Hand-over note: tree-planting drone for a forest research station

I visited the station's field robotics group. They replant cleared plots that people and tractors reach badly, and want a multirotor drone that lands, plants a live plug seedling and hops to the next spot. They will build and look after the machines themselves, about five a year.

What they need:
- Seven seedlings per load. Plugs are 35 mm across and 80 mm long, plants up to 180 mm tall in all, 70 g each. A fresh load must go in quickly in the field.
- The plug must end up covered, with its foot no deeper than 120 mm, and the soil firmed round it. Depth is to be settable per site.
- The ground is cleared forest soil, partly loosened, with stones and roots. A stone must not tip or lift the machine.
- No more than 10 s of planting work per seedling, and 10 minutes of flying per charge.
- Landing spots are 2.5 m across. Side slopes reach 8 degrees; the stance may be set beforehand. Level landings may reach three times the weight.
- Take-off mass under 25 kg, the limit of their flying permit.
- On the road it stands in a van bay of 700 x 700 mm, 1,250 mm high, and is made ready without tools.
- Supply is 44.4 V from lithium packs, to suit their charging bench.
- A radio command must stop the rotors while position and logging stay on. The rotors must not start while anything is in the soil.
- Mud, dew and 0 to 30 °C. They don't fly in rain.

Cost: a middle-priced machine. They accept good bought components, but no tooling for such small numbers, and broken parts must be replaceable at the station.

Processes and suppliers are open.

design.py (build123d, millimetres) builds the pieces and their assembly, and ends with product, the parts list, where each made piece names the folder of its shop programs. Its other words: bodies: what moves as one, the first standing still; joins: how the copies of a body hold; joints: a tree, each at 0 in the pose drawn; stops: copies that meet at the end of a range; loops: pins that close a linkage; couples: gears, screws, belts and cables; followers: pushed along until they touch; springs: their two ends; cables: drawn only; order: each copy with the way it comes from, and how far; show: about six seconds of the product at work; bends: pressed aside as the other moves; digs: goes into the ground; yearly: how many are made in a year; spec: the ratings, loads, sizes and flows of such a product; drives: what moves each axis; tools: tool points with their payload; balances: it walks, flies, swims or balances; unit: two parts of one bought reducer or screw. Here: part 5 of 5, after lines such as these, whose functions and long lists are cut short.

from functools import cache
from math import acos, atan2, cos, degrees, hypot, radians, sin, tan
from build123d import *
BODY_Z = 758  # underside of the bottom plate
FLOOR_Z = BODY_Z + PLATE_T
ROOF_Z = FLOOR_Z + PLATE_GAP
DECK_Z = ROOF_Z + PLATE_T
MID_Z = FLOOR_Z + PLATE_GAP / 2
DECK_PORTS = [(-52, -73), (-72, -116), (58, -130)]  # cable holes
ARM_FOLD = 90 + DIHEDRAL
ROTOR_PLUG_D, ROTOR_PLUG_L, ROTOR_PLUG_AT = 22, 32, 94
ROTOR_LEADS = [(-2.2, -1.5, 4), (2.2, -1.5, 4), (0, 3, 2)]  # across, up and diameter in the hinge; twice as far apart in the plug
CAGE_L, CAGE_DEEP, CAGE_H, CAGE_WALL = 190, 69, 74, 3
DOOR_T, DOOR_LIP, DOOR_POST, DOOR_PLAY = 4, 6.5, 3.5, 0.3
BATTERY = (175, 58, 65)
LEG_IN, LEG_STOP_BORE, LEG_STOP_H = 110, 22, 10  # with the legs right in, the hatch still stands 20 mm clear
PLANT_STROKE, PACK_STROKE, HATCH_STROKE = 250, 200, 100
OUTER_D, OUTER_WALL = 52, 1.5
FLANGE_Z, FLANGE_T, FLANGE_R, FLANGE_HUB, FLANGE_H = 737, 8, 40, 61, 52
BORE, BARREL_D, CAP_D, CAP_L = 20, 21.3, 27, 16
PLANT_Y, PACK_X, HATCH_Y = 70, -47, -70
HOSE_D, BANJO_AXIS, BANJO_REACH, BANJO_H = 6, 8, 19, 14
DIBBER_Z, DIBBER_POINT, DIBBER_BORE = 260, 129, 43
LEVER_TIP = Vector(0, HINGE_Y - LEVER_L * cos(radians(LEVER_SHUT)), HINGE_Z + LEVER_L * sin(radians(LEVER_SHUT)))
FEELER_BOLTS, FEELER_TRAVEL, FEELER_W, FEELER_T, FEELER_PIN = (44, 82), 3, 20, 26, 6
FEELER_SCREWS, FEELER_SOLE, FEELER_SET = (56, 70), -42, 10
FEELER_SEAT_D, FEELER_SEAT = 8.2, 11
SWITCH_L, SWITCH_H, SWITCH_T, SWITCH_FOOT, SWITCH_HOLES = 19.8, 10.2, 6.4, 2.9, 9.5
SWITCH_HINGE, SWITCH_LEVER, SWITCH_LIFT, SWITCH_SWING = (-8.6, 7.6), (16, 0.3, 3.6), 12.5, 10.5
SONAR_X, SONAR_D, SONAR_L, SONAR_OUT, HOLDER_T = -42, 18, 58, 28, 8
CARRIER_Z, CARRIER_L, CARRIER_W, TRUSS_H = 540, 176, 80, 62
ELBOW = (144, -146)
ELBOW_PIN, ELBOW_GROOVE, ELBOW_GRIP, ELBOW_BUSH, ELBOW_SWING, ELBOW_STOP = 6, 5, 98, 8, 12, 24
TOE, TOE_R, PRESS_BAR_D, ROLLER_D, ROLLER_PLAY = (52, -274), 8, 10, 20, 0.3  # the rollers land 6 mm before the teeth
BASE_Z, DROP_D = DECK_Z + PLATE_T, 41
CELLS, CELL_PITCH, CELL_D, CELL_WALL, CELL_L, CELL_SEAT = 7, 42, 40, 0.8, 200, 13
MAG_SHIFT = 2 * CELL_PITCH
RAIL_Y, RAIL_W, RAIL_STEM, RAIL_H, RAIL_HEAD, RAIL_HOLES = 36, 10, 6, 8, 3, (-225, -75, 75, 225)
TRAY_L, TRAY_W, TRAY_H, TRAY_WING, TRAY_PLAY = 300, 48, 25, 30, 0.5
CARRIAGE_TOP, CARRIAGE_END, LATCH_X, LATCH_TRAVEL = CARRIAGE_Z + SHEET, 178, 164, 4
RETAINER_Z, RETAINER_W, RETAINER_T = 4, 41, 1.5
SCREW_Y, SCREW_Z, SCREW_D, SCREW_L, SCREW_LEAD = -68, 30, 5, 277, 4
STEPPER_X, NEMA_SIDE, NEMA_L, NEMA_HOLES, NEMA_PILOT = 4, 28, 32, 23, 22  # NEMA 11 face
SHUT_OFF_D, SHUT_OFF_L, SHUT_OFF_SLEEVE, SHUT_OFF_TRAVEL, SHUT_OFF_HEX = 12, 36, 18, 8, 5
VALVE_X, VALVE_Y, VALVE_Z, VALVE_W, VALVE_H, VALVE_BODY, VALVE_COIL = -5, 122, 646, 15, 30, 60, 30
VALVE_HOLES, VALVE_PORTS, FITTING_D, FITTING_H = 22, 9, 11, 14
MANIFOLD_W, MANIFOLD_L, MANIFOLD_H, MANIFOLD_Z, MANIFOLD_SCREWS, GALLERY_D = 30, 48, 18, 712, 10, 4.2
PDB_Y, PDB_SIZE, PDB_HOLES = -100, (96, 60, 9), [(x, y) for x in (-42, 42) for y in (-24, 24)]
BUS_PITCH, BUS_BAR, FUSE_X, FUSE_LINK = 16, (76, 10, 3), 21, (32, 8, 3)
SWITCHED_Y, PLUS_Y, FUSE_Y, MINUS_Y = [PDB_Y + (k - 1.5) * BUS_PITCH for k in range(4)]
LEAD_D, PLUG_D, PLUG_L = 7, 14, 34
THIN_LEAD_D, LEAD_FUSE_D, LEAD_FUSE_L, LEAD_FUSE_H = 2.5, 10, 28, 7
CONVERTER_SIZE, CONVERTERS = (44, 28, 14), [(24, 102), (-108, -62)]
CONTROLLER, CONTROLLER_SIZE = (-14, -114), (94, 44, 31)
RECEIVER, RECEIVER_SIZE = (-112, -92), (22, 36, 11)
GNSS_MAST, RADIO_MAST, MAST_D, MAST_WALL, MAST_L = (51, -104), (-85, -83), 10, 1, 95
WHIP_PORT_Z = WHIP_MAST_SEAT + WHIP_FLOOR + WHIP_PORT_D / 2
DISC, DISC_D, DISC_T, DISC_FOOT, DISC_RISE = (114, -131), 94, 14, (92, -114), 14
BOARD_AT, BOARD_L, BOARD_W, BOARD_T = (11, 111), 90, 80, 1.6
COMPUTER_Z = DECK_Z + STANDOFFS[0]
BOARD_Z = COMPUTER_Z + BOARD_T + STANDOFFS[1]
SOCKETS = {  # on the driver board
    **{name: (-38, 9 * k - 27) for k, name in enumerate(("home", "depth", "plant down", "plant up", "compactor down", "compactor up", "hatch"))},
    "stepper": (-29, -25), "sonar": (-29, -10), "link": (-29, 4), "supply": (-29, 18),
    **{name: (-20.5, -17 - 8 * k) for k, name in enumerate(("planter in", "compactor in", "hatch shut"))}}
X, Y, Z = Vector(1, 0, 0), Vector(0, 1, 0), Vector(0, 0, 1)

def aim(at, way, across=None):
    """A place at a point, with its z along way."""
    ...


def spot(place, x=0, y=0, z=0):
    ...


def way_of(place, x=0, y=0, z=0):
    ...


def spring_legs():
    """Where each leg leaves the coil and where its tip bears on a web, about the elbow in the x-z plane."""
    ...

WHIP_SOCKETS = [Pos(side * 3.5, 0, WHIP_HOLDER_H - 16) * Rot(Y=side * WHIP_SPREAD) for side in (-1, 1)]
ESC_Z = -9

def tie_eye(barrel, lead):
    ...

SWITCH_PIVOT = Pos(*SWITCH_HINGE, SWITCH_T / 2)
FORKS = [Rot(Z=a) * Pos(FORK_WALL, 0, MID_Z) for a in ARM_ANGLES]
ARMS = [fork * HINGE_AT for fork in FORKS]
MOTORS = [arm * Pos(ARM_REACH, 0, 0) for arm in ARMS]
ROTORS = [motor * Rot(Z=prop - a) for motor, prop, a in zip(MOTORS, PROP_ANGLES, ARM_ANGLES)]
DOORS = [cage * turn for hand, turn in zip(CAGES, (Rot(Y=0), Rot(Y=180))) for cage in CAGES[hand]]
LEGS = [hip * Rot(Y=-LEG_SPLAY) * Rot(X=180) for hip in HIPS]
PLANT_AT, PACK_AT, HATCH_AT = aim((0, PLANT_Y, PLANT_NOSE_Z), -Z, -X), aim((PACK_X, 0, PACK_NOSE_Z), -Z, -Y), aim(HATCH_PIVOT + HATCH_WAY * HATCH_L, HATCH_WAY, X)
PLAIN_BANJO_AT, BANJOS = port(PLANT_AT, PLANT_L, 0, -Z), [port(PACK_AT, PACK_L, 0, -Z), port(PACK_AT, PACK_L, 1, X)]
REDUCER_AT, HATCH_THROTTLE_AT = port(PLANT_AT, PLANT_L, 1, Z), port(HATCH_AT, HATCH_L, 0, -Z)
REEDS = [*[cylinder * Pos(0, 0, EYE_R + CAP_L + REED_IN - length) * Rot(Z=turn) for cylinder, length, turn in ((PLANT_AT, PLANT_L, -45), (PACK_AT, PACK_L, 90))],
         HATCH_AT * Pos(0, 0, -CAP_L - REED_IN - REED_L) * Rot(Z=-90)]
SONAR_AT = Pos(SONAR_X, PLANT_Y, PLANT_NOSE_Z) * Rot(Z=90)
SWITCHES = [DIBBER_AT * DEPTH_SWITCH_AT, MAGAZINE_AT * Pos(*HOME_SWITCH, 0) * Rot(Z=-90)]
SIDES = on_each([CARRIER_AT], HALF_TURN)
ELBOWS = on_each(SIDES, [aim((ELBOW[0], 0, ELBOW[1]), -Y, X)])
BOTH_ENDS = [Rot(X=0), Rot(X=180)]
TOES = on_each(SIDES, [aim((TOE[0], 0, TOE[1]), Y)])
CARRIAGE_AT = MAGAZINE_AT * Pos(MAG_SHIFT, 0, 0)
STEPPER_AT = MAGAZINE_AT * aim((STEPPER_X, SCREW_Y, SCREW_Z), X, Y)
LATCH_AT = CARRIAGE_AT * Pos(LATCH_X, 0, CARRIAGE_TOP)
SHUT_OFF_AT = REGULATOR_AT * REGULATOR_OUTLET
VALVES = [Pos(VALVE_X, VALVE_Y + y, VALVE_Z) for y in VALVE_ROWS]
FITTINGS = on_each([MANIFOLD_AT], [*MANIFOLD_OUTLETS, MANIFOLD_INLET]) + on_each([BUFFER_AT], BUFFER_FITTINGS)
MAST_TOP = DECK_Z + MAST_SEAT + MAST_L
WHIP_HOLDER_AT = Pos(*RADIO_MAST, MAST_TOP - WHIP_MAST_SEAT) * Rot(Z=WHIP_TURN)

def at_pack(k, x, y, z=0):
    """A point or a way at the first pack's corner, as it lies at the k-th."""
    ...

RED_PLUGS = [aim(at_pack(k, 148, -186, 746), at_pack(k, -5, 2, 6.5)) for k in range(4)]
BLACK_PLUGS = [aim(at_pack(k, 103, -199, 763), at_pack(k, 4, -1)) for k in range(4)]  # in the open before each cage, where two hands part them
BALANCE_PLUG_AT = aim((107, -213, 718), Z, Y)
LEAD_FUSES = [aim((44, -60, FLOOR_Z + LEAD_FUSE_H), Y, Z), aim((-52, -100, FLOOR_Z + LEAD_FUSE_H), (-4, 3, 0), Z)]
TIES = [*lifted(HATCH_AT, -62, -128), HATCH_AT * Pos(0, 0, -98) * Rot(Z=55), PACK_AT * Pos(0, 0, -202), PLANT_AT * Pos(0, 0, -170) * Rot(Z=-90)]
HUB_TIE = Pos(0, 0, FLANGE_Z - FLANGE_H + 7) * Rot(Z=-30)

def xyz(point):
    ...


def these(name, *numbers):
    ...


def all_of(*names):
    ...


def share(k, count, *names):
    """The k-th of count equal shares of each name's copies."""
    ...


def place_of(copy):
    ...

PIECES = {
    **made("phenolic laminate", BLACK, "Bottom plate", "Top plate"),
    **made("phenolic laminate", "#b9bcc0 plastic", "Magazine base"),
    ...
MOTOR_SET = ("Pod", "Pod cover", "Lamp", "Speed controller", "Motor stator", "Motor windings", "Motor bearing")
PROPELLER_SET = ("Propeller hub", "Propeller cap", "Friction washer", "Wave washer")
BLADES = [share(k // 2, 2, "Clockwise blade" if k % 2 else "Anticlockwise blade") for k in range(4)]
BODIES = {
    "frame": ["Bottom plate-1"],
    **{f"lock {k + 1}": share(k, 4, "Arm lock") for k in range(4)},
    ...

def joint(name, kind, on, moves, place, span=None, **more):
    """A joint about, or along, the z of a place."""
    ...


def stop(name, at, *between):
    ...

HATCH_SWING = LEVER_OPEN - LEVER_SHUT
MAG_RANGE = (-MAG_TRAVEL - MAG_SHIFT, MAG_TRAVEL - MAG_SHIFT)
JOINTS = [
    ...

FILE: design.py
    joint("depth switch", "hinge", "planter", "depth lever", SWITCHES[0] * SWITCH_PIVOT * BOTH_ENDS[1], (0, SWITCH_SWING)),
    joint("compact", "slide", "planter", "compactor", aim((0, 0, CARRIER_Z), -Z), (0, PACK_STROKE)),
    *[joint(f"elbow {k + 1}", "hinge", "compactor", f"link {k + 1}", ELBOWS[k] * BOTH_ENDS[1], (0, ELBOW_SWING), after={"compact": PACK_STROKE}) for k in range(2)],
    *[joint(f"roller {k + 1}", "hinge", f"link {k + 1}", f"roller {k + 1}", TOES[k]) for k in range(2)],
    joint("magazine", "slide", "frame", "carriage", CARRIAGE_AT * aim((0, RAIL_Y, RAIL_H), X), MAG_RANGE),
    joint("lead screw", "hinge", "frame", "lead screw", STEPPER_AT),
    joint("home switch", "hinge", "frame", "home lever", SWITCHES[1] * SWITCH_PIVOT * BOTH_ENDS[1], (0, SWITCH_SWING)),
    joint("air shut-off", "slide", "frame", "shut-off", SHUT_OFF_AT, (0, SHUT_OFF_TRAVEL), holds_by=["Shut-off sleeve-1", "Shut-off valve-1"]),

    # The plunger's own spring holds the pin down, and a hand lifts it
    joint("tray latch", "slide", "carriage", "latch", LATCH_AT, (0, LATCH_TRAVEL), holds_by="hand"),
    joint("tray", "slide", "carriage", "tray", CARRIAGE_AT * aim((0, 0, CARRIAGE_TOP), -X), (0, TRAY_L), comes_out=True, after={"tray latch": LATCH_TRAVEL}, holds_by=["Latch pin-1", "Tray-1"]),
    joint("retaining plate", "slide", "tray", "retainer", CARRIAGE_AT * aim((0, 0, RETAINER_Z), -X), (0, TRAY_L), loose=True),
]
STOPS = [
    *[stop(f"arm fold {k}", at, f"Arm socket-{k}", f"Hinge fork-{k}") for k in range(1, 5) for at in (0, ARM_FOLD)],
    *[stop(f"leg {k}", at, *pair) for k in (1, 2) for at, pair in ((-LEG_IN, (f"Lower leg-{k}", f"Leg stop-{k}")), (0, (f"Leg ring-{2 * k}", f"Leg collar-{k}")))],
    *[stop("plant", at, "Planting rod-1", "Planting cylinder-1") for at in (0, PLANT_STROKE)],
    stop("hatch", 0, "Hatch lid-1", "Dibber-1"),
    stop("hatch", HATCH_SWING, "Hatch rod-1", "Hatch cylinder-1"),
    *[stop("compact", at, "Compactor rod-1", "Compactor cylinder-1") for at in (0, PACK_STROKE)],
    *[stop(f"elbow {k}", at, f"Lower link-{k}", f"Elbow pin-{2 * k}") for k in (1, 2) for at in (0, ELBOW_SWING)],
    stop("feeler", 0, "Depth block-1", "Depth bolt-1"),
    stop("feeler", FEELER_TRAVEL, "Depth block-1", "Planting bracket-1"),
    stop("magazine", MAG_RANGE[0], "Slider-1", "Stop screw-2"),
    stop("magazine", MAG_RANGE[1], "Slider-4", "Stop screw-1"),
    *[stop("tray latch", at, "Latch pin-1", "Latch body-1") for at in (0, LATCH_TRAVEL)],
    *[stop("air shut-off", at, "Shut-off sleeve-1", "Shut-off valve-1") for at in (0, SHUT_OFF_TRAVEL)],
]


def joined(how, ones, others):
    """Each of the first list to its share of the second."""
    return [[one, others[k * len(others) // len(ones)], how] for k, one in enumerate(ones)]


JOINS = [
    *[join for one, other in (("Inner tube", "Central flange"), ("Inner key", "Inner tube"), ("Stop ring", "Inner tube"), ("Outer tube", "Outer flange"), ("Outer key", "Outer tube"), ("Dibber", "Outer tube"),
                              ("Arm tube", "Arm socket"), ("Upper leg", "Leg socket"), ("Leg collar", "Upper leg"), ("Leg stop", "Upper leg"), ("Leg ring", "Lower leg"), ("Foot tee", "Lower leg"), ("Skid", "Foot tee"),
                              ("Seedling tube", "Tray"), ("Mast", "Mast foot"), ("GNSS receiver", "Mast"), ("Whip", "Whip holder"), ("Dowel", "Dibber"),
                              ("Lamp", "Pod cover"), ("Speed controller", "Pod cover")) for join in joined("glue", all_of(one), all_of(other))],
    # Double-sided foam tape, which peels off when a unit is changed
    *joined("glue", all_of("Flight controller", "Receiver", "Telemetry radio"), ["Top plate-1"]),
    *joined("glue", all_of("Valve converter", "Logic converter", "Lead fuse"), ["Bottom plate-1"]),
    ["Whip holder-1", "Mast-2", "glue"],
    *joined("solder", all_of("Bus bar", "Main fuse"), ["Power board-1"]),
    *[join for one, other in (("Skid cap", "Skid"), ("Lever bush", "Hatch lever")) for join in joined("press", all_of(one), all_of(other))],
    *joined("press", all_of("Port liner"), [copy for pair in zip(all_of("Hinge fork"), all_of("Arm socket")) for copy in pair]),
    *[join for one, other in (("Pod", "Arm tube"), ("Tank cradle", "Air tank"), ("Buffer cradle", "Buffer")) for join in joined("clamp", all_of(one), all_of(other))],
    # The straps close by hook and loop
    *joined("tie", all_of("Battery strap"), all_of("Right cage", "Left cage")),
    *joined("tie", all_of("Battery strap"), all_of("Cage door")),
    *joined("glue", all_of("Battery pad"), all_of("Right cage", "Left cage")),
    *joined("tie", all_of("Hose tie", "Hub tie"), [*["Hatch cylinder-1"] * 3, "Compactor cylinder-1", "Planting cylinder-1", "Outer flange-1"]),
    *[join for tied in (all_of("Reed switch"), all_of("Planting cylinder", "Compactor cylinder", "Hatch cylinder")) for join in joined("tie", all_of("Reed tie"), tied)],
    *joined("tie", all_of("Arm tie"), all_of("Arm socket")),
]

# ---- Order of assembly


def put(copies, way=None, travel=30):
    return {"put": copies if isinstance(copies, list) else [copies], **({"from": [round(c, 6) + 0 for c in way], "travel": travel} if way else {})}


def slid(copies, travel=30, x=0, y=0, z=1):
    """Steps that bring copies in along an axis of their own, those that point alike together."""
    ways = {}
    for copy in copies:
        ways.setdefault(tuple(round(c, 6) + 0 for c in way_of(place_of(copy), x, y, z)), []).append(copy)
    return [put(alike, way, travel) for way, alike in ways.items()]


def clipped(copies):
    return slid(copies, 10, x=-1, z=0)


def built(name, way, travel, *steps):
    """A group that is built aside and then put in."""
    return [{"group": name, "steps": list(steps)}, put("@" + name, way, travel)]


def rod_end(k):
    return slid([f"Rod nut-{k}"], 25) + slid([f"Rod clevis-{k}"], 20)


def pinned(k):
    return slid([f"Clevis pin-{k}"], 22) + clipped([f"Clevis clip-{k}"])


def link_steps(k):
    out = way_of(SIDES[k], x=1)
    return [*built(f"lower link {k + 1}", -Z, 45, put(share(k, 2, "Lower link")), *slid(share(k, 2, "Elbow bush"), 8),
                   *built(f"roller {k + 1}", -Z, 30, put(share(k, 2, "Press bar")), *slid(share(k, 2, "Press roller"), 85)), *slid(share(k, 2, "Press bar screw"), 12)),
            *built(f"sprung arbor {k + 1}", -out, 35, put(share(k, 2, "Spring arbor")), *slid(share(k, 2, "Elbow spring"), 50)),
            *slid(share(k, 2, "Elbow pin"), 110), *clipped(share(k, 2, "Elbow clip"))]


def leg_steps(k):
    down = way_of(LEGS[k], z=1)
    return built(f"leg {k + 1}", down, 50, put(share(k, 2, "Lower leg")), put(share(k, 2, "Leg ring"), -down, 105), put(share(k, 2, "Leg collar"), down, 220), put(share(k, 2, "Foot tee"), down, 30),
                 put(share(k, 2, "Skid"), Y, 260), *slid(share(k, 2, "Skid cap"), 35), *slid(share(k, 2, "Collar screw")),
                 *built(f"upper leg {k + 1}", -down, 105, put(share(k, 2, "Upper leg")), put(share(k, 2, "Leg stop"), down, 225)))


def arm_steps(k):
    """The leads, soldered to the bars before the deck went on, are drawn through the arm and plugged to the pod."""
    out = way_of(ARMS[k], x=1)
    return [*built(f"arm {k + 1}", out, 35, put(share(k, 4, "Arm socket")), put(f"Port liner-{2 * k + 2}", -out, 10), put(share(k, 4, "Arm tube"), out, 60)),
            *slid(share(k, 4, "Arm pivot"), 55), *slid(share(k, 4, "Arm lock"), 15), {"put": share(k, 4, "Arm tie"), "in_place": "tied"},
            put(share(k, 4, "Rotor plug"), out, 45), put(share(k, 4, *MOTOR_SET, "Motor bell"), out, 55), *slid(share(k, 4, "Pod screw", "Pod cover screw"), 20)]


def battery_steps(k):
    """The pack goes straight in through the doorway; the door is hooked in and swung shut."""
    along, out, down = [way_of(DOORS[k], *way) for way in (X, -Y, -Z)]
    hook = spot(DOORS[k], DOOR_LIP - CAGE_L / 2, CAGE_WALL / 2 - CAGE_DEEP)
    return [*[{"put": [pad], "path": [xyz(way_of(place_of(pad), z=6)), xyz(out * CAGE_DEEP)]} for pad in share(k, 4, "Battery pad")], put(f"Battery-{k + 1}", out, CAGE_DEEP),
            {"put": [f"Cage door-{k + 1}"], "turn": {"at": xyz(hook), "axis": xyz(down), "angle": 1.5}, "path": [xyz(along * 4), xyz(out * 10)]},
            {"put": [f"Battery strap-{k + 1}"], "in_place": "threaded"}]


def cage_nut_step(nut):
    """The nut comes in under the plate from its nearest corner."""
    at = place_of(nut).position
    along = X * at.X if abs(at.X) < abs(at.Y) else Y * at.Y
    return {"put": [nut], "path": [[0, 0, -10.5], xyz(along.normalized() * 50), [0, 0, -90]]}


def propeller_steps(k):
    return [put(share(k, 4, *PROPELLER_SET) + BLADES[k], way_of(ROTORS[k], z=1)), *slid(share(k, 4, "Blade bolt", "Hub screw"))]


ORDER = [
    put("Bottom plate-1"),
    put(all_of("Spacer", "Hinge fork", "Power board", "Bus bar", "Main fuse", "Lead fuse", "Valve converter", "Logic converter"), Z), put("Edge grommet-1", Z, 10), *slid(share(0, 2, "Fork screw") + share(0, 3, "Board screw")),
    *slid(all_of("Port liner")[::2], 12),
    put(all_of("Leg socket"), -Z), *slid(all_of("Leg washer"), 50), *slid(all_of("Leg screw"), 80),
    *built("chute", Z, 465, put("Inner tube-1"), put("Central flange-1", Z, 45), *slid(all_of("Inner key"), 10, x=1, z=0)),
    *slid(all_of("Lower flange screw")),
    put("Cylinder mount-1", -Z), *slid(all_of("Mount screw")),
    *built("slide head", -Z, 445, put("Outer flange-1"), put(these("Cylinder mount", 2, 3), -Z, 60), *slid(all_of("Hanger screw")), put("Slide sleeve-1", Z, 35), *slid(all_of("Sleeve screw"))),
    put("Stop buffer-1", -Z, 170), put("Stop ring-1", -Z, 35),
    *built("outer tube", -Z, 405, put("Outer tube-1"), *slid(all_of("Outer key"), 10, x=1, z=0)),
    *built("compactor cylinder", -Z, 40, put(["Compactor cylinder-1", "Compactor rod-1"]), *rod_end(2)), *slid(["Mount pin-2"], 40),
    *built("compactor", -Z, 335, put("Carrier-1"), put(all_of("Upper arm"), -Z), *slid(all_of("Rivet")), put("Compactor sleeve-1", Z, 70), *slid(all_of("Carrier screw"), 15),
           *[step for k in range(2) for step in built(f"strut {k + 1}", -Z, 70, put(share(k, 2, "Strut lug")), put(share(k, 2, "Strut"), -Z, 40), *slid(share(k, 4, "Strut screw"), 9))], *slid(all_of("Lug screw"), 15)),
    put("Crosshead-1", -Z, 40), *slid(these("Strut screw", 5, 6, 7, 8), 9), *pinned(2), *slid(all_of("Banjo fitting", "Compactor reducer"), 7),
    *built("dibber", -Z, 30, put("Dibber-1"),
           *built("depth feeler", Y, 20, put("Planting bracket-1"), put(["Switch-1", "Switch lever-1"], X, 20), *slid(all_of("Depth switch screw"), 15),
                  put(all_of("Feeler spring"), -Z, 15), put("Depth block-1", -Z, 15), *slid(all_of("Depth bolt"), 55)),
           put("Hatch bracket-1", -Y, 20), *slid(all_of("Bracket screw"), 15), put("Depth plate-1", -X, 45), *slid(all_of("Setting screw"), 12),
           *built("hatch", -Y, 40, put("Hatch lever-1"), *slid(["Lever bush-1"], 12), *slid(["Hatch lid-1"], 10, z=-1), *slid(all_of("Lid screw"), 12)), *pinned(4)),
    *slid(["Dowel-1"], 10),
    *built("planting cylinder", Y, 40, put(["Planting cylinder-1", "Planting rod-1"]), put("Sensor holder-1", -Z, 50), *slid(["Nose nut-1"], 40), *rod_end(1), *slid(["Plain banjo-1", "Pressure reducer-1"], 10),
           put("Sonar-1", Z, 35), *slid(all_of("Sonar nut"), 45)),
    *slid(["Mount pin-1"], 40), *pinned(1),
    *built("hatch cylinder", way_of(HATCH_AT, y=1), 35, put(["Hatch cylinder-1", "Hatch rod-1"]), *rod_end(3), *slid(["Hatch throttle-1", "Breather-1"], 10)),
    *slid(["Mount pin-3"], 40), *pinned(3),
    *link_steps(0), *link_steps(1), *slid(all_of("Reed switch"), 8, y=1, z=0), {"put": all_of("Reed tie"), "in_place": "tied"},

    *built("air supply", -Z, 30, put("Regulator panel-1"), put("Regulator-1", -X), *slid(all_of("Regulator screw", "Gauge", "Relief valve"), 15), *slid(all_of("Shut-off valve", "Shut-off sleeve"), 15),
           put("Air tank-1", -Y, 15), put(all_of("Tank cradle"), -Y, 140)),
    *built("valves", -Z, 30, put("Valve bracket-1"), put("Manifold-1", Y), *slid(all_of("Manifold screw"), 12), *slid(these("Hose fitting", 1, 2, 3, 4) + all_of("Gallery plug"), 8),
           *[put(valve, -Z, 35) for valve in all_of("Double valve", "Hatch valve")], *slid(all_of("Valve screw"), 60), *slid(all_of("Valve nut"), 12)),
    *slid(all_of("Air bracket bolt"), 15), *slid(all_of("Air bracket nut"), 10),
    put("Buffer cradle-1", -Z, 20), *slid(all_of("Cradle screw"), 15),
    put("Buffer-1", Y, 75), *slid(these("Hose fitting", 5, 6), 8), *slid(all_of("Cradle clamp screw"), 22), *slid(all_of("Cradle clamp nut"), 10),
    {"put": all_of("Hose tie", "Hub tie"), "in_place": "tied"},
    *built("deck", Z, 30, put("Top plate-1"), put([*all_of("Grommet"), "Edge grommet-2"], Z, 10), put(all_of("Lower standoff", "Mast foot", "Flight controller", "Receiver"), Z), *slid(all_of("Mast screw") + share(1, 3, "Board screw"), 15)),
    *slid(all_of("Upper flange screw") + share(1, 2, "Fork screw"), 15),
    *leg_steps(0), *leg_steps(1),
    *[step for k in range(4) for step in arm_steps(k)],
    *slid(all_of("Right cage", "Left cage"), 25, y=-1, z=0),
    *slid(all_of("Cage bolt"), 60), *[cage_nut_step(nut) for nut in all_of("Cage nut")],

    *built("magazine base", Z, 30, put("Magazine base-1"), put(all_of("Rail", "Motor flange"), Z), *slid(all_of("Rail screw"), 15)),
    *slid(all_of("Base screw"), 20),
    put(all_of("Slider"), X, 290), *slid(all_of("Stop screw"), 10),
    *built("carriage", Z, 30, put("Carriage-1"), put(all_of("Dovetail wedge"), Z), put("Lead nut-1", -X), *slid(all_of("Wedge screw", "Lead nut screw"), 12)),
    *slid(all_of("Slider screw"), 10), put(["Stepper-1", "Lead screw-1"], -X, 290), *slid(all_of("Stepper screw"), 10),
    put(["Switch-2", "Switch lever-2"], Z), *slid(all_of("Home switch screw"), 20), *slid(all_of("Home switch nut"), 10),
    put("Latch nut-1", X, 30),
    *built("tray", -X, TRAY_L + 30, put("Tray-1"), put(all_of("Seedling tube"), Z, 20), put("Retaining plate-1", -X, TRAY_L + 5)),
    put(["Latch body-1", "Latch pin-1"], Z, 20),

    *[put(all_of(name), Z) for name in ("Computer", "Middle standoff", "Driver board", "Upper standoff")], put("Computer cover-1", Z, 80), *slid(share(2, 3, "Board screw"), 12),
    put(all_of("Mast", "Telemetry radio"), Z), put(["GNSS receiver-1", "Whip holder-1"], Z), *slid(all_of("Whip")),
    *[step for k in range(4) for step in propeller_steps(k)],
    *[step for k in range(4) for step in battery_steps(k)], *slid(all_of("Red plug"), 30, z=-1), *slid(all_of("Black plug"), 20), put("Balance plug-1", X, 20),
]

# ---- Leads and hoses

RED_LEAD, BLACK_LEAD, GREY_LEAD, YELLOW_LEAD, HOSE = "#d8232e rubber", "black rubber", "#8c9096 plastic", "#e6c229 plastic", "#3f8fe0 plastic"


def cable(d, finish, *way):
    """way: points, and the name of a body before those that it carries."""
    bodies, points, body = [], [], "frame"
    for item in way:
        if isinstance(item, str):
            body = item
        else:
            bodies.append(body)
            points.append(Vector(item))
    runs = [(b - a).normalized() * (1 / (b - a).length) for a, b in zip(points, points[1:])]
    ways = [(before + after).normalized() for before, after in zip(runs[:1] + runs, runs + runs[-1:])]
    return {"d": d, "finish": finish, "through": [[body, xyz(point), xyz(along)] for body, point, along in zip(bodies, points, ways)]}


def out_along(k, finish, across, up, d, *start):
    """From inside the body through the hinge and the arm to the plug, and from that to the speed controller."""
    way = [spot(MOTORS[k], along - ROTOR_PLUG_AT, 2 * across, 2 * up) for along in (-20, 0, ROTOR_PLUG_L / 2, ROTOR_PLUG_L)]
    return [cable(d, finish, *start, spot(FORKS[k], -62, across, up), spot(FORKS[k], -30, across, up), f"arm {k + 1}", spot(ARMS[k], 25, across, up), spot(ARMS[k], 60, across, up), *way[:3]),
            cable(d, finish, f"arm {k + 1}", *way[2:], spot(MOTORS[k], -46, 2 * across, up), spot(MOTORS[k], -30, 3 * across, ESC_Z + BOARD_T + 1))]


BUS_Z = FLOOR_Z + PDB_SIZE[2] + BUS_BAR[2]


def rotor_leads(k):
    side, far = (1, 1, -1, -1)[k], k in (1, 2)
    leads = []
    for finish, bus, (across, up, d) in zip((RED_LEAD, BLACK_LEAD), (SWITCHED_Y, MINUS_Y), ROTOR_LEADS):
        lane = [(side * (58 - across), -58, MID_Z - 2), (side * (90 - across), 0, MID_Z - 2), (side * (72 - across), 60, MID_Z - 2)] if far else [(side * 62, bus / 2 - 20, MID_Z - 2)]  # bowed, for the folding of the arm
        leads += out_along(k, finish, across * side, up, d, (side * (20 if far else 36), bus, BUS_Z), (side * (26 if far else 42), bus + 2, BUS_Z + 7), *lane)
    x, y = DECK_PORTS[1][0] + 3 * side, DECK_PORTS[1][1] + (3 if far else -3)
    lane = [[(-45, -112, 793), (30, -96, 793), (66, -82, 790)], [(-48, -98, 793), (30, -62, 793), (54, 0, 792), (72, 62, 788)], [(-62, -92, 792), (-58, 0, 792), (-72, 62, 788)], [(-60, -106, 790), (-66, -84, 786)]][k]
    return leads + out_along(k, GREY_LEAD, *ROTOR_LEADS[2], (CONTROLLER[0] - 36 + 2 * k, CONTROLLER[1], DECK_Z + 12), (CONTROLLER[0] - 38 + 2 * k, CONTROLLER[1], DECK_Z + 24), (x + 4, y, DECK_Z + 26), (x, y, DECK_Z + 8), (x, y, ROOF_Z), *lane)


def battery_leads(k):
    """Each pack's leads loop out at its corner to their plugs; from there the board's leads go in between the plates beside the fork.
    Both packs of one corner lie on the plus bar and both of the other on the minus bar, so that plugs within reach of each other may be swapped without harm."""
    lanes = [[], [(-76, 104), (-84, 40), (-80, -30), (-62, -72)], [(104, -68), (76, -94)], [(-106, 60), (-92, 30), (-90, -30), (-72, -84)]][k]
    red_end = [[(52, -122, 787), (20, -114, 785), (12, PLUS_Y, BUS_Z)], [(-30, -83, 784), (4, -85, 782), (11, FUSE_Y, BUS_Z)], [(44, -107, 782), (32, PLUS_Y, BUS_Z)], [(-38, -94, 784), (-28, FUSE_Y, BUS_Z)]][k]
    black_end = [[(50, -107, 793), (33, -94, 785), (28, FUSE_Y, BUS_Z)], [(-26, -69, 793), (-13, -73, 785), (-10, MINUS_Y, BUS_Z)], [(40, -85, 793), (4, -98, 792), (-7, -95, 785), (-10, FUSE_Y, BUS_Z)], [(-42, -81, 792), (-30, MINUS_Y, BUS_Z)]][k]
    leads = []
    for finish, plug, outside, inside, z, end in (
            (RED_LEAD, RED_PLUGS[k], ((BATTERY[0] / 2, -204, 736), (104, -203, 733), (130, -198, 729), (148, -191, 734)), ((115, -168, 777), (100, -153, 776), (86, -139, 777)), 785, red_end),
            (BLACK_LEAD, BLACK_PLUGS[k], ((BATTERY[0] / 2, -196, 763),), ((152, -212, 777), (138, -210, 793), (116, -201, 793), (104, -186, 791), (102, -168, 790), (97, -150, 790), (78, -131, 791)), 792, black_end)):
        way = [spot(plug, z=along) for along in (-2, 3, PLUG_L / 2, PLUG_L - 3, PLUG_L + 2)]
        leads.append(cable(LEAD_D, finish, *[at_pack(k, *p) for p in outside], *way[:3]))
        leads.append(cable(LEAD_D, finish, *way[2:], *[at_pack(k, *p) for p in inside], *[(*p, z) for p in lanes], *end))
    return leads


def converter_leads():
    """The valve converter hangs on the switched bar and the logic converter on the plus bar, each behind a fuse of its own."""
    z, leads = FLOOR_Z + LEAD_FUSE_H, []
    valve, logic = Vector(CONVERTERS[0][0] + 12, CONVERTERS[0][1] - CONVERTER_SIZE[1] / 2, z), Vector(CONVERTERS[1][0] + CONVERTER_SIZE[0] / 2, CONVERTERS[1][1] - 8, z)
    for fuse, before, after in ((LEAD_FUSES[0], [(3, SWITCHED_Y, BUS_Z), (10, SWITCHED_Y + 6, BUS_Z + 6), (40, -92, BUS_Z + 5), (44, -70, BUS_Z)], [(49, 30, z), valve]),
                                (LEAD_FUSES[1], [(-28, PLUS_Y, BUS_Z), (-35, PLUS_Y, BUS_Z + 5), (-45, -105, BUS_Z + 2)], [logic - Y * 3])):
        way = [spot(fuse, z=along) for along in (-1, 3, LEAD_FUSE_L / 2, LEAD_FUSE_L - 3, LEAD_FUSE_L + 2)]
        leads += [cable(THIN_LEAD_D, RED_LEAD, *before, *way[:3]), cable(THIN_LEAD_D, RED_LEAD, *way[2:], *after)]
    return [*leads, cable(THIN_LEAD_D, BLACK_LEAD, (3, MINUS_Y, BUS_Z), (10, MINUS_Y + 6, BUS_Z + 5), (50, -66, BUS_Z + 3), (54, -36, z), (53, 30, z), valve + X * 4),
            cable(THIN_LEAD_D, BLACK_LEAD, (-33, MINUS_Y + 3, BUS_Z), (-41, MINUS_Y + 4, BUS_Z + 4), (-62, -72, z + 1), logic + Y * 2)]


def from_board(socket, x, y, low):
    """From a socket of the driver board over its edge and down the shaft."""
    at = Vector(BOARD_AT[0] + SOCKETS[socket][0], BOARD_AT[1] + SOCKETS[socket][1], BOARD_Z + BOARD_T)
    return [at, at + Z * 12, ((at.X + x) / 2, (at.Y + y) / 2, at.Z + 14 + (at.X - x) / 2), (x, y, at.Z + 8), (x, y, at.Z - 4), (x, y, low + 6), (x, y, low)]


def coil_lead(socket, y, row, side):
    top = spot(VALVES[row], side * (VALVE_BODY + VALVE_COIL) / 2, 0, VALVE_H / 2 - 2)
    over = [(-20, y + 3, 733), (24, y + 3, 728), (38, top.Y - 2, 700)] if side > 0 else [(-43.5, y + 3, 738), (-47, top.Y - 10, 705)]
    return cable(2.5, BLACK_LEAD, *from_board(socket, -39, y, BODY_Z - 6), *over, top + Z * 14, top)


def into(fitting, x=0, z=0):
    """The last two points of a hose that is pushed into a fitting."""
    seat = spot(fitting, 7 * x, 0, BANJO_AXIS * x + 3 * z)
    return [seat + way_of(fitting, x, 0, z) * 16, seat]


def through_tie(tie, barrel=BARREL_D, lead=HOSE_D):
    return [spot(tie, 0, tie_eye(barrel, lead), z) for z in (-6, 10)]


def to_reed(k):
    eye = tie_eye(BARREL_D, THIN_LEAD_D)
    return [spot(REEDS[k], 0, eye + 4, -14), spot(REEDS[k], 0, eye)]


def outlet(row, side):
    return into(VALVES[row] * aim((side * VALVE_PORTS, 0, -VALVE_H / 2), -Z), z=1)[::-1]


WIRING = [
    *[lead for k in range(4) for lead in battery_leads(k) + rotor_leads(k)],
    *converter_leads(),
    cable(3.5, BLACK_LEAD, *from_board("supply", -49, 112, ROOF_Z - 6), (-34, 110, FLOOR_Z + 12), (CONVERTERS[0][0] - CONVERTER_SIZE[0] / 2, CONVERTERS[0][1] + 6, FLOOR_Z + 7)),
    cable(3, BLACK_LEAD, (CONVERTERS[1][0] + CONVERTER_SIZE[0] / 2, CONVERTERS[1][1], FLOOR_Z + 7), (-64, -68, 772), (-55, -75, 792), (-55, -75, DECK_Z + 12), (-52, -88, DECK_Z + 28), (-47, -101, DECK_Z + 22), (-47, -101, DECK_Z + 12)),
    cable(3, BLACK_LEAD, (CONVERTERS[1][0] + CONVERTER_SIZE[0] / 2, CONVERTERS[1][1] + 8, FLOOR_Z + 7), (-54, -30, 770), (-50, 50, 772), (-44, 82, 782), (-44, 90, ROOF_Z), (-43, 91, DECK_Z + 6), (-30, 92, COMPUTER_Z + BOARD_T + 1)),
    cable(2.5, GREY_LEAD, (19, -101, DECK_Z + 12), (22, -103, DECK_Z + 26), (48, -126, DECK_Z + 26), (56, -132, DECK_Z + 6), (56, -132, ROOF_Z - 4), (47, -112, 782), (43, -102, BUS_Z - BUS_BAR[2])),
    cable(2.5, GREY_LEAD, (23, -101, DECK_Z + 12), (27, -103, DECK_Z + 29), (52, -122, DECK_Z + 28), (60, -127, DECK_Z + 6), (60, -127, ROOF_Z), (56, -100, 794), (46, 0, 795), (20, 62, 794), (-34, 96, 786),
          (-44, 100, ROOF_Z), (-43, 100, DECK_Z + 6), (-30, 100, COMPUTER_Z + BOARD_T + 1)),
    cable(2.5, GREY_LEAD, *from_board("link", -44, 120, COMPUTER_Z + 10), (-30, 120, COMPUTER_Z + BOARD_T + 1)),
    cable(3, BLACK_LEAD, (19, -114, DECK_Z + 12), (21, -114, DECK_Z + 30), (32, -112, DECK_Z + 60), (GNSS_MAST[0] - 22, GNSS_MAST[1] - 12, MAST_TOP + 7)),
    cable(2.5, YELLOW_LEAD, (19, -127, DECK_Z + 12), (22, -129, DECK_Z + 36), (44, -140, DECK_Z + 40), (DISC[0] - DISC_D / 2 + 1, DISC[1] - 9, DECK_Z + DISC_RISE + 3)),
    cable(3.5, GREY_LEAD, (-47, -127, DECK_Z + 12), (-51, -128, DECK_Z + 25), (-84, -122, DECK_Z + 20), (RECEIVER[0] + RECEIVER_SIZE[0] / 2, RECEIVER[1] - 10, DECK_Z + 6)),
    *[cable(1.5, GREY_LEAD, (RECEIVER[0] + 5 * side, RECEIVER[1] + 14, DECK_Z + RECEIVER_SIZE[2]), (-101 + 2 * side, -73, DECK_Z + 40),
            *[spot(WHIP_HOLDER_AT, side, y, z) for y, z in ((16, 6), (11, WHIP_PORT_Z - 2), (2, WHIP_PORT_Z))], spot(WHIP_HOLDER_AT * socket)) for side, socket in zip((-1, 1), WHIP_SOCKETS)],
    cable(5, "#e4e4e0 plastic", (BATTERY[0] / 2, -216, 762), (99, -217, 760), (107, -215, 742), spot(BALANCE_PLUG_AT)),  # balance lead
    cable(3.5, BLACK_LEAD, *from_board("stepper", -49, 85, ROOF_Z - 2), (-49, 66, 786), (-47, 0, 786), (-49, -54, 786), (-49, -71, ROOF_Z), (-48, -71, DECK_Z + 12), (STEPPER_X - NEMA_L, SCREW_Y, BASE_Z + SCREW_Z - 8)),
    cable(2.5, GREY_LEAD, *from_board("home", -46, 80, DECK_Z + 16), (-58, 84, DECK_Z + 6), (-90, 80, DECK_Z + 3), (-200, 68, BASE_Z + 2), (-262, 54, BASE_Z + 4), spot(SWITCHES[1], 0, -SWITCH_FOOT - 4, SWITCH_T / 2)),
    cable(3, BLACK_LEAD, *from_board("sonar", -48, 98, BODY_Z - 10), (-36, 84, 660), *through_tie(TIES[4]), (SONAR_X + 8, PLANT_Y, 490), spot(SONAR_AT, z=SONAR_L - SONAR_OUT + 32), spot(SONAR_AT, z=SONAR_L - SONAR_OUT + 12)),
    cable(2.5, GREY_LEAD, *from_board("depth", -39, 86, BODY_Z - 10), (-26, 104, 640), (4, 106, 565), (30, 78, 580), "planter", (30, 56, 680), (28, 48, 714), (21, 37, 720), *through_tie(HUB_TIE, FLANGE_HUB, THIN_LEAD_D)[::-1], (19, 43, 640), (20, 47, 560), (20, 50, 340),
          (14, 61, 301), spot(SWITCHES[0], 0, -SWITCH_FOOT - 4, SWITCH_T / 2)),
    cable(2.5, GREY_LEAD, *from_board("planter in", -48.5, 93, BODY_Z - 10), (-36, 90, 712), *to_reed(0)),
    cable(2.5, GREY_LEAD, *from_board("compactor in", -48.5, 103, BODY_Z - 10), (-46, 100, 620), (-50, 86, 530), (-56, 62, 535), "planter", (-56, 48, 650), (-53, 34, 672), *to_reed(1)),
    cable(2.5, GREY_LEAD, *from_board("hatch shut", -48.5, 108, BODY_Z - 10), (-50, 108, 620), (-58, 94, 525), (-66, 66, 530), "planter", (-68, 42, 660), (-72, -4, 712), (-40, -52, 714), (6, -50, 712), "hatch cylinder",
          spot(HATCH_AT, 22, -4, -172), spot(HATCH_AT, 17, 0, -120), *to_reed(2)),
    *[coil_lead(*row) for row in (("plant down", 94, 0, -1), ("plant up", 99, 0, 1), ("compactor down", 104, 1, -1), ("compactor up", 108, 1, 1), ("hatch", 113, 2, -1))],
]
HOSES = [cable(HOSE_D, HOSE, *way) for way in (
    (*into(SHUT_OFF_AT * Pos(0, 0, SHUT_OFF_L), z=1)[::-1], (66, 109, 606), (46, 108, 596), (28, 107, 616), (16, 106, 650), (-16, 102, 668), (-56, 88, 666), (-76, 62, 662), *into(FITTINGS[4], z=1)),
    (*into(FITTINGS[5], z=1)[::-1], (-80, 166, 666), (-72, 186, 684), (-62, 170, 708), (-48, 147, MANIFOLD_Z), *into(FITTINGS[3], z=1)),
    *[(into(FITTINGS[row], z=1)[1], spot(VALVES[row], z=VALVE_H / 2 + 3)) for row in range(3)],
    (*outlet(0, 1), (3, 111, 590), (0, 92, 615), *into(REDUCER_AT, x=1)),
    (*outlet(0, -1), (-8, 108, 520), *into(PLAIN_BANJO_AT, x=1)),
    (*outlet(1, -1), (-28, 138, 540), (-52, 112, 520), (-66, 84, 570), "planter", (-78, 50, 668), (-80, -8, 702), (-48, -70, 692), "hatch cylinder", spot(HATCH_AT, -20, 15, -150), *through_tie(TIES[2]),
     *[spot(HATCH_AT, *p) for p in ((-23, 8, -42), (-13, -17, -20), (9, -22, -42), (13, -19, -95), (9, -22, -135))], "planter", (-14, -66, 640), (-54, -50, 661), *into(BANJOS[1], x=1)),
    (*outlet(1, 1), (-14, 146, 530), (-54, 116, 505), (-76, 84, 560), "planter", (-84, 56, 625), (-80, 30, 648), (-68, 8, 642), *through_tie(TIES[3]), *into(BANJOS[0], x=1)),
    (*outlet(2, -1), (-34, 152, 535), (-68, 120, 515), (-88, 86, 570), "planter", (-90, 46, 655), (-86, -10, 690), (-46, -66, 700), "hatch cylinder", spot(HATCH_AT, -3, 22, -160), *through_tie(TIES[1]), *through_tie(TIES[0]),
     *into(HATCH_THROTTLE_AT, x=1)),
)]

# ---- A planting cycle

def rotors(turns):
    return {f"rotor {k + 1}": 360 * turns for k in range(4)}


# Each air move ends on a switch or stalls against the soil, so that no cylinder is stopped in mid-stroke.
# The planting stroke is a blow, fired only when the sonar finds the ground within reach. For firming, a 40 ms pulse frees the planter, which sinks on to the rollers before it presses.
# The carriage is homed and centred with the retaining plate in; pulling the plate drops the middle plug, and each later step of one cell drops one more.
# The computer, which stays on at a stop, keeps the station. A stroke that hasn't worked the depth switch within a second is withdrawn, and the rotors start only when all three reed switches are made.
AT_DEPTH = DIBBER_Z + FEELER_SOLE + FEELER_TRAVEL
AT_TOUCH = CARRIER_Z - PACK_STROKE + TOE[1] - ROLLER_D / 2
AT_STALL = round(AT_TOUCH + spot(Pos(ELBOW[0], 0, ELBOW[1]) * Rot(Y=ELBOW_SWING), TOE[0] - ELBOW[0], 0, TOE[1] - ELBOW[1]).Z - TOE[1])
SHOW = [
    {"move": {"magazine": -MAG_SHIFT}, "seconds": 2.1, "steady": True},
    {"move": {"retaining plate": TRAY_L}, "seconds": 0.5},
    {"move": {"plant": AT_DEPTH - FEELER_TRAVEL}, "seconds": 0.25},
    {"move": {"plant": AT_DEPTH, "feeler": FEELER_TRAVEL, "hatch": round(HATCH_SWING - 0.1, 1)}, "seconds": 0.5},
    {"move": {"plant": 0, "feeler": 0}, "seconds": 0.5},
    {"move": {"compact": PACK_STROKE}, "seconds": 0.5},
    {"move": {"plant": AT_TOUCH}, "seconds": 0.2},
    {"move": {"plant": AT_STALL, "elbow 1": ELBOW_SWING, "elbow 2": ELBOW_SWING, "roller 1": 140, "roller 2": 140}, "seconds": 0.3},
    {"move": {"plant": 0, "elbow 1": 0, "elbow 2": 0}, "seconds": 0.3},
    {"move": {"compact": 0}, "seconds": 0.5},
    {"move": {"hatch": 0}, "seconds": 0.4},
    {"move": {**rotors(4), "magazine": CELL_PITCH - MAG_SHIFT}, "seconds": 1.1, "steady": True},
]

product = {
    "name": "Seedling-planting quadcopter",
    "yearly": 5,
    "pieces": PIECES,
    "bodies": BODIES,
    "joins": JOINS,
    "joints": JOINTS,
    "stops": STOPS,
    "loops": [{"between": ["hatch rod", "hatch"], "at": xyz(LEVER_TIP), "axis": [1, 0, 0]}],
    "couples": [{"follows": "lead screw", "drive": "magazine", "ratio": -360 / SCREW_LEAD, "between": ["Lead screw-1", "Lead nut-1"], "unit": True}],
    "followers": [{"joint": "depth switch", "between": ["Switch lever-1", "Depth block-1"], "toward": -1}, {"joint": "home switch", "between": ["Switch lever-2", "Slider-2"], "toward": -1}],
    "bends": [["Stop buffer-1", "Slide sleeve-1"]],
    "springs": [*[{"copy": f"Elbow spring-{k + 1}", **{end: [body, xyz(spot(ELBOWS[k], tip.X, tip.Y))] for end, body, (root, tip) in zip(("from", "to"), ("compactor", f"link {k + 1}"), spring_legs())}} for k in range(2)],
                *[{"copy": copy, "from": ["feeler", xyz(spot(place_of(copy)))], "to": ["planter", xyz(spot(place_of(copy), z=FEELER_SEAT + FEELER_TRAVEL))]} for copy in all_of("Feeler spring")]],
    "drives": [
        *[{"joint": f"rotor {k}", "by": [f"Motor stator-{k}", f"Motor bell-{k}"], "rated": 2.6, "peak": 4.8, "speed": 24000} for k in range(1, 5)],
        # The planter pushes at 3 bar and pulls at 7 bar (peak). Stalled on a stone it bears down with 94 N and its own 34 N, and the skids don't lift before 200 N.
        # Its front port exhausts freely, so that momentum drives the dibber in; the way back is throttled to 0.5 m/s and ends on the cylinder's cushion.
        {"joint": "plant", "by": ["Planting cylinder-1", "Planting rod-1"], "rated": 94, "peak": 185, "speed": 2500},
        # The hatch's piston pulls 185 N at 7 bar, of which its spring takes about 22 N; the rest works the 263 mm lever. Only the spring shuts the lid.
        {"joint": "hatch", "by": ["Hatch cylinder-1", "Hatch rod-1"], "rated": 42, "peak": 43, "speed": 65},
        # The compactor pushes at 4.5 bar, too little to lift the machine, and pulls at 7 bar (peak).
        {"joint": "compact", "by": ["Compactor cylinder-1", "Compactor rod-1"], "rated": 141, "peak": 185, "speed": 500},
        {"joint": "magazine", "by": ["Stepper-1", "Lead screw-1"], "rated": 25, "peak": 35, "speed": 40},
    ],
    "tools": [{"on": "Dibber-1", "at": [0, OUTER_D / 2, DIBBER_Z - DIBBER_POINT], "payload_kg": 0.07}, {"on": "Tray-1", "at": xyz(spot(CARRIAGE_AT, z=CELL_L / 2)), "payload_kg": 0.5}],
    "balances": True,
    "digs": all_of("Dibber", "Hatch lid", "Hatch lever", "Lid screw", "Depth plate", "Lower link", "Press bar", "Press roller", "Press bar screw"),
    # Supply: four 6S packs in two series pairs give 44.4 V and 20 Ah, over 10 mm2 leads and 150 A plugs to the plus and minus bars; a 125 A fuse links the packs of each pair.
    # Rotors: 44.4 V from the switched bar, 50 A each at peak, over 4 mm2 leads and a keyed plug in each arm to the 80 A speed controllers; a signal lead each from the flight controller. The pods' lamps hang on their controllers.
    # Stop: over the flight controller's lead the radio opens the transistors between the plus bar and the switched bar, which cuts the rotors and the 24 V converter; the logic stays on.
    # 5 V, 6 A from the logic converter: flight controller 0.5 A, which feeds receiver, telemetry radio and satellite receiver; computer 2 A.
    # 24 V, 2 A from the valve converter, to the driver board: five valve coils of 2 W, each on a transistor with a flyback diode; stepper 0.67 A on a 2 A driver; sonar 25 mA.
    # Inputs of the driver board: sonar, depth switch, home switch, reed switches for planter in, compactor in and hatch shut, and a serial link to the computer, which has another to the flight controller. There are no brakes, encoders or fans.
    # Plugs on the driver board: supply JST XH 2, stepper XH 4, valve coils PH 2, sonar PH 3, switches ZH 2, link ZH 3; no 5 V lead fits a 24 V socket.
    # Air: tank 300 bar, regulator 7 bar with relief valve, shut-off valve, buffer, manifold, three valves, throttles, cylinders. The relief's seat is 11 times the regulator's, so that a failed regulator gives no more than 8 bar.
    # Without current the valves vent the cylinders: the hatch shuts by its spring, the planter hangs on its end lock, and the compactor sinks on its throttle and stays clear of the floor.
    # In flight and in the blow the compactor rides on its air. Each stroke starts from the opposite coil, which unloads the lock and fills the throttled side.
    "cables": WIRING + HOSES,
    "order": ORDER,
    "show": SHOW,
    "spec": {"grams": 20800, "volts": 44.4, "mates": [["Motor flange-1", "NEMA 11"]],
             "flows": [{"of": "air", "bar": 7, "in": xyz(spot(FITTINGS[3], z=1)), "out": xyz(spot(FITTINGS[0], z=1)), "bore": 2.5}]},
}
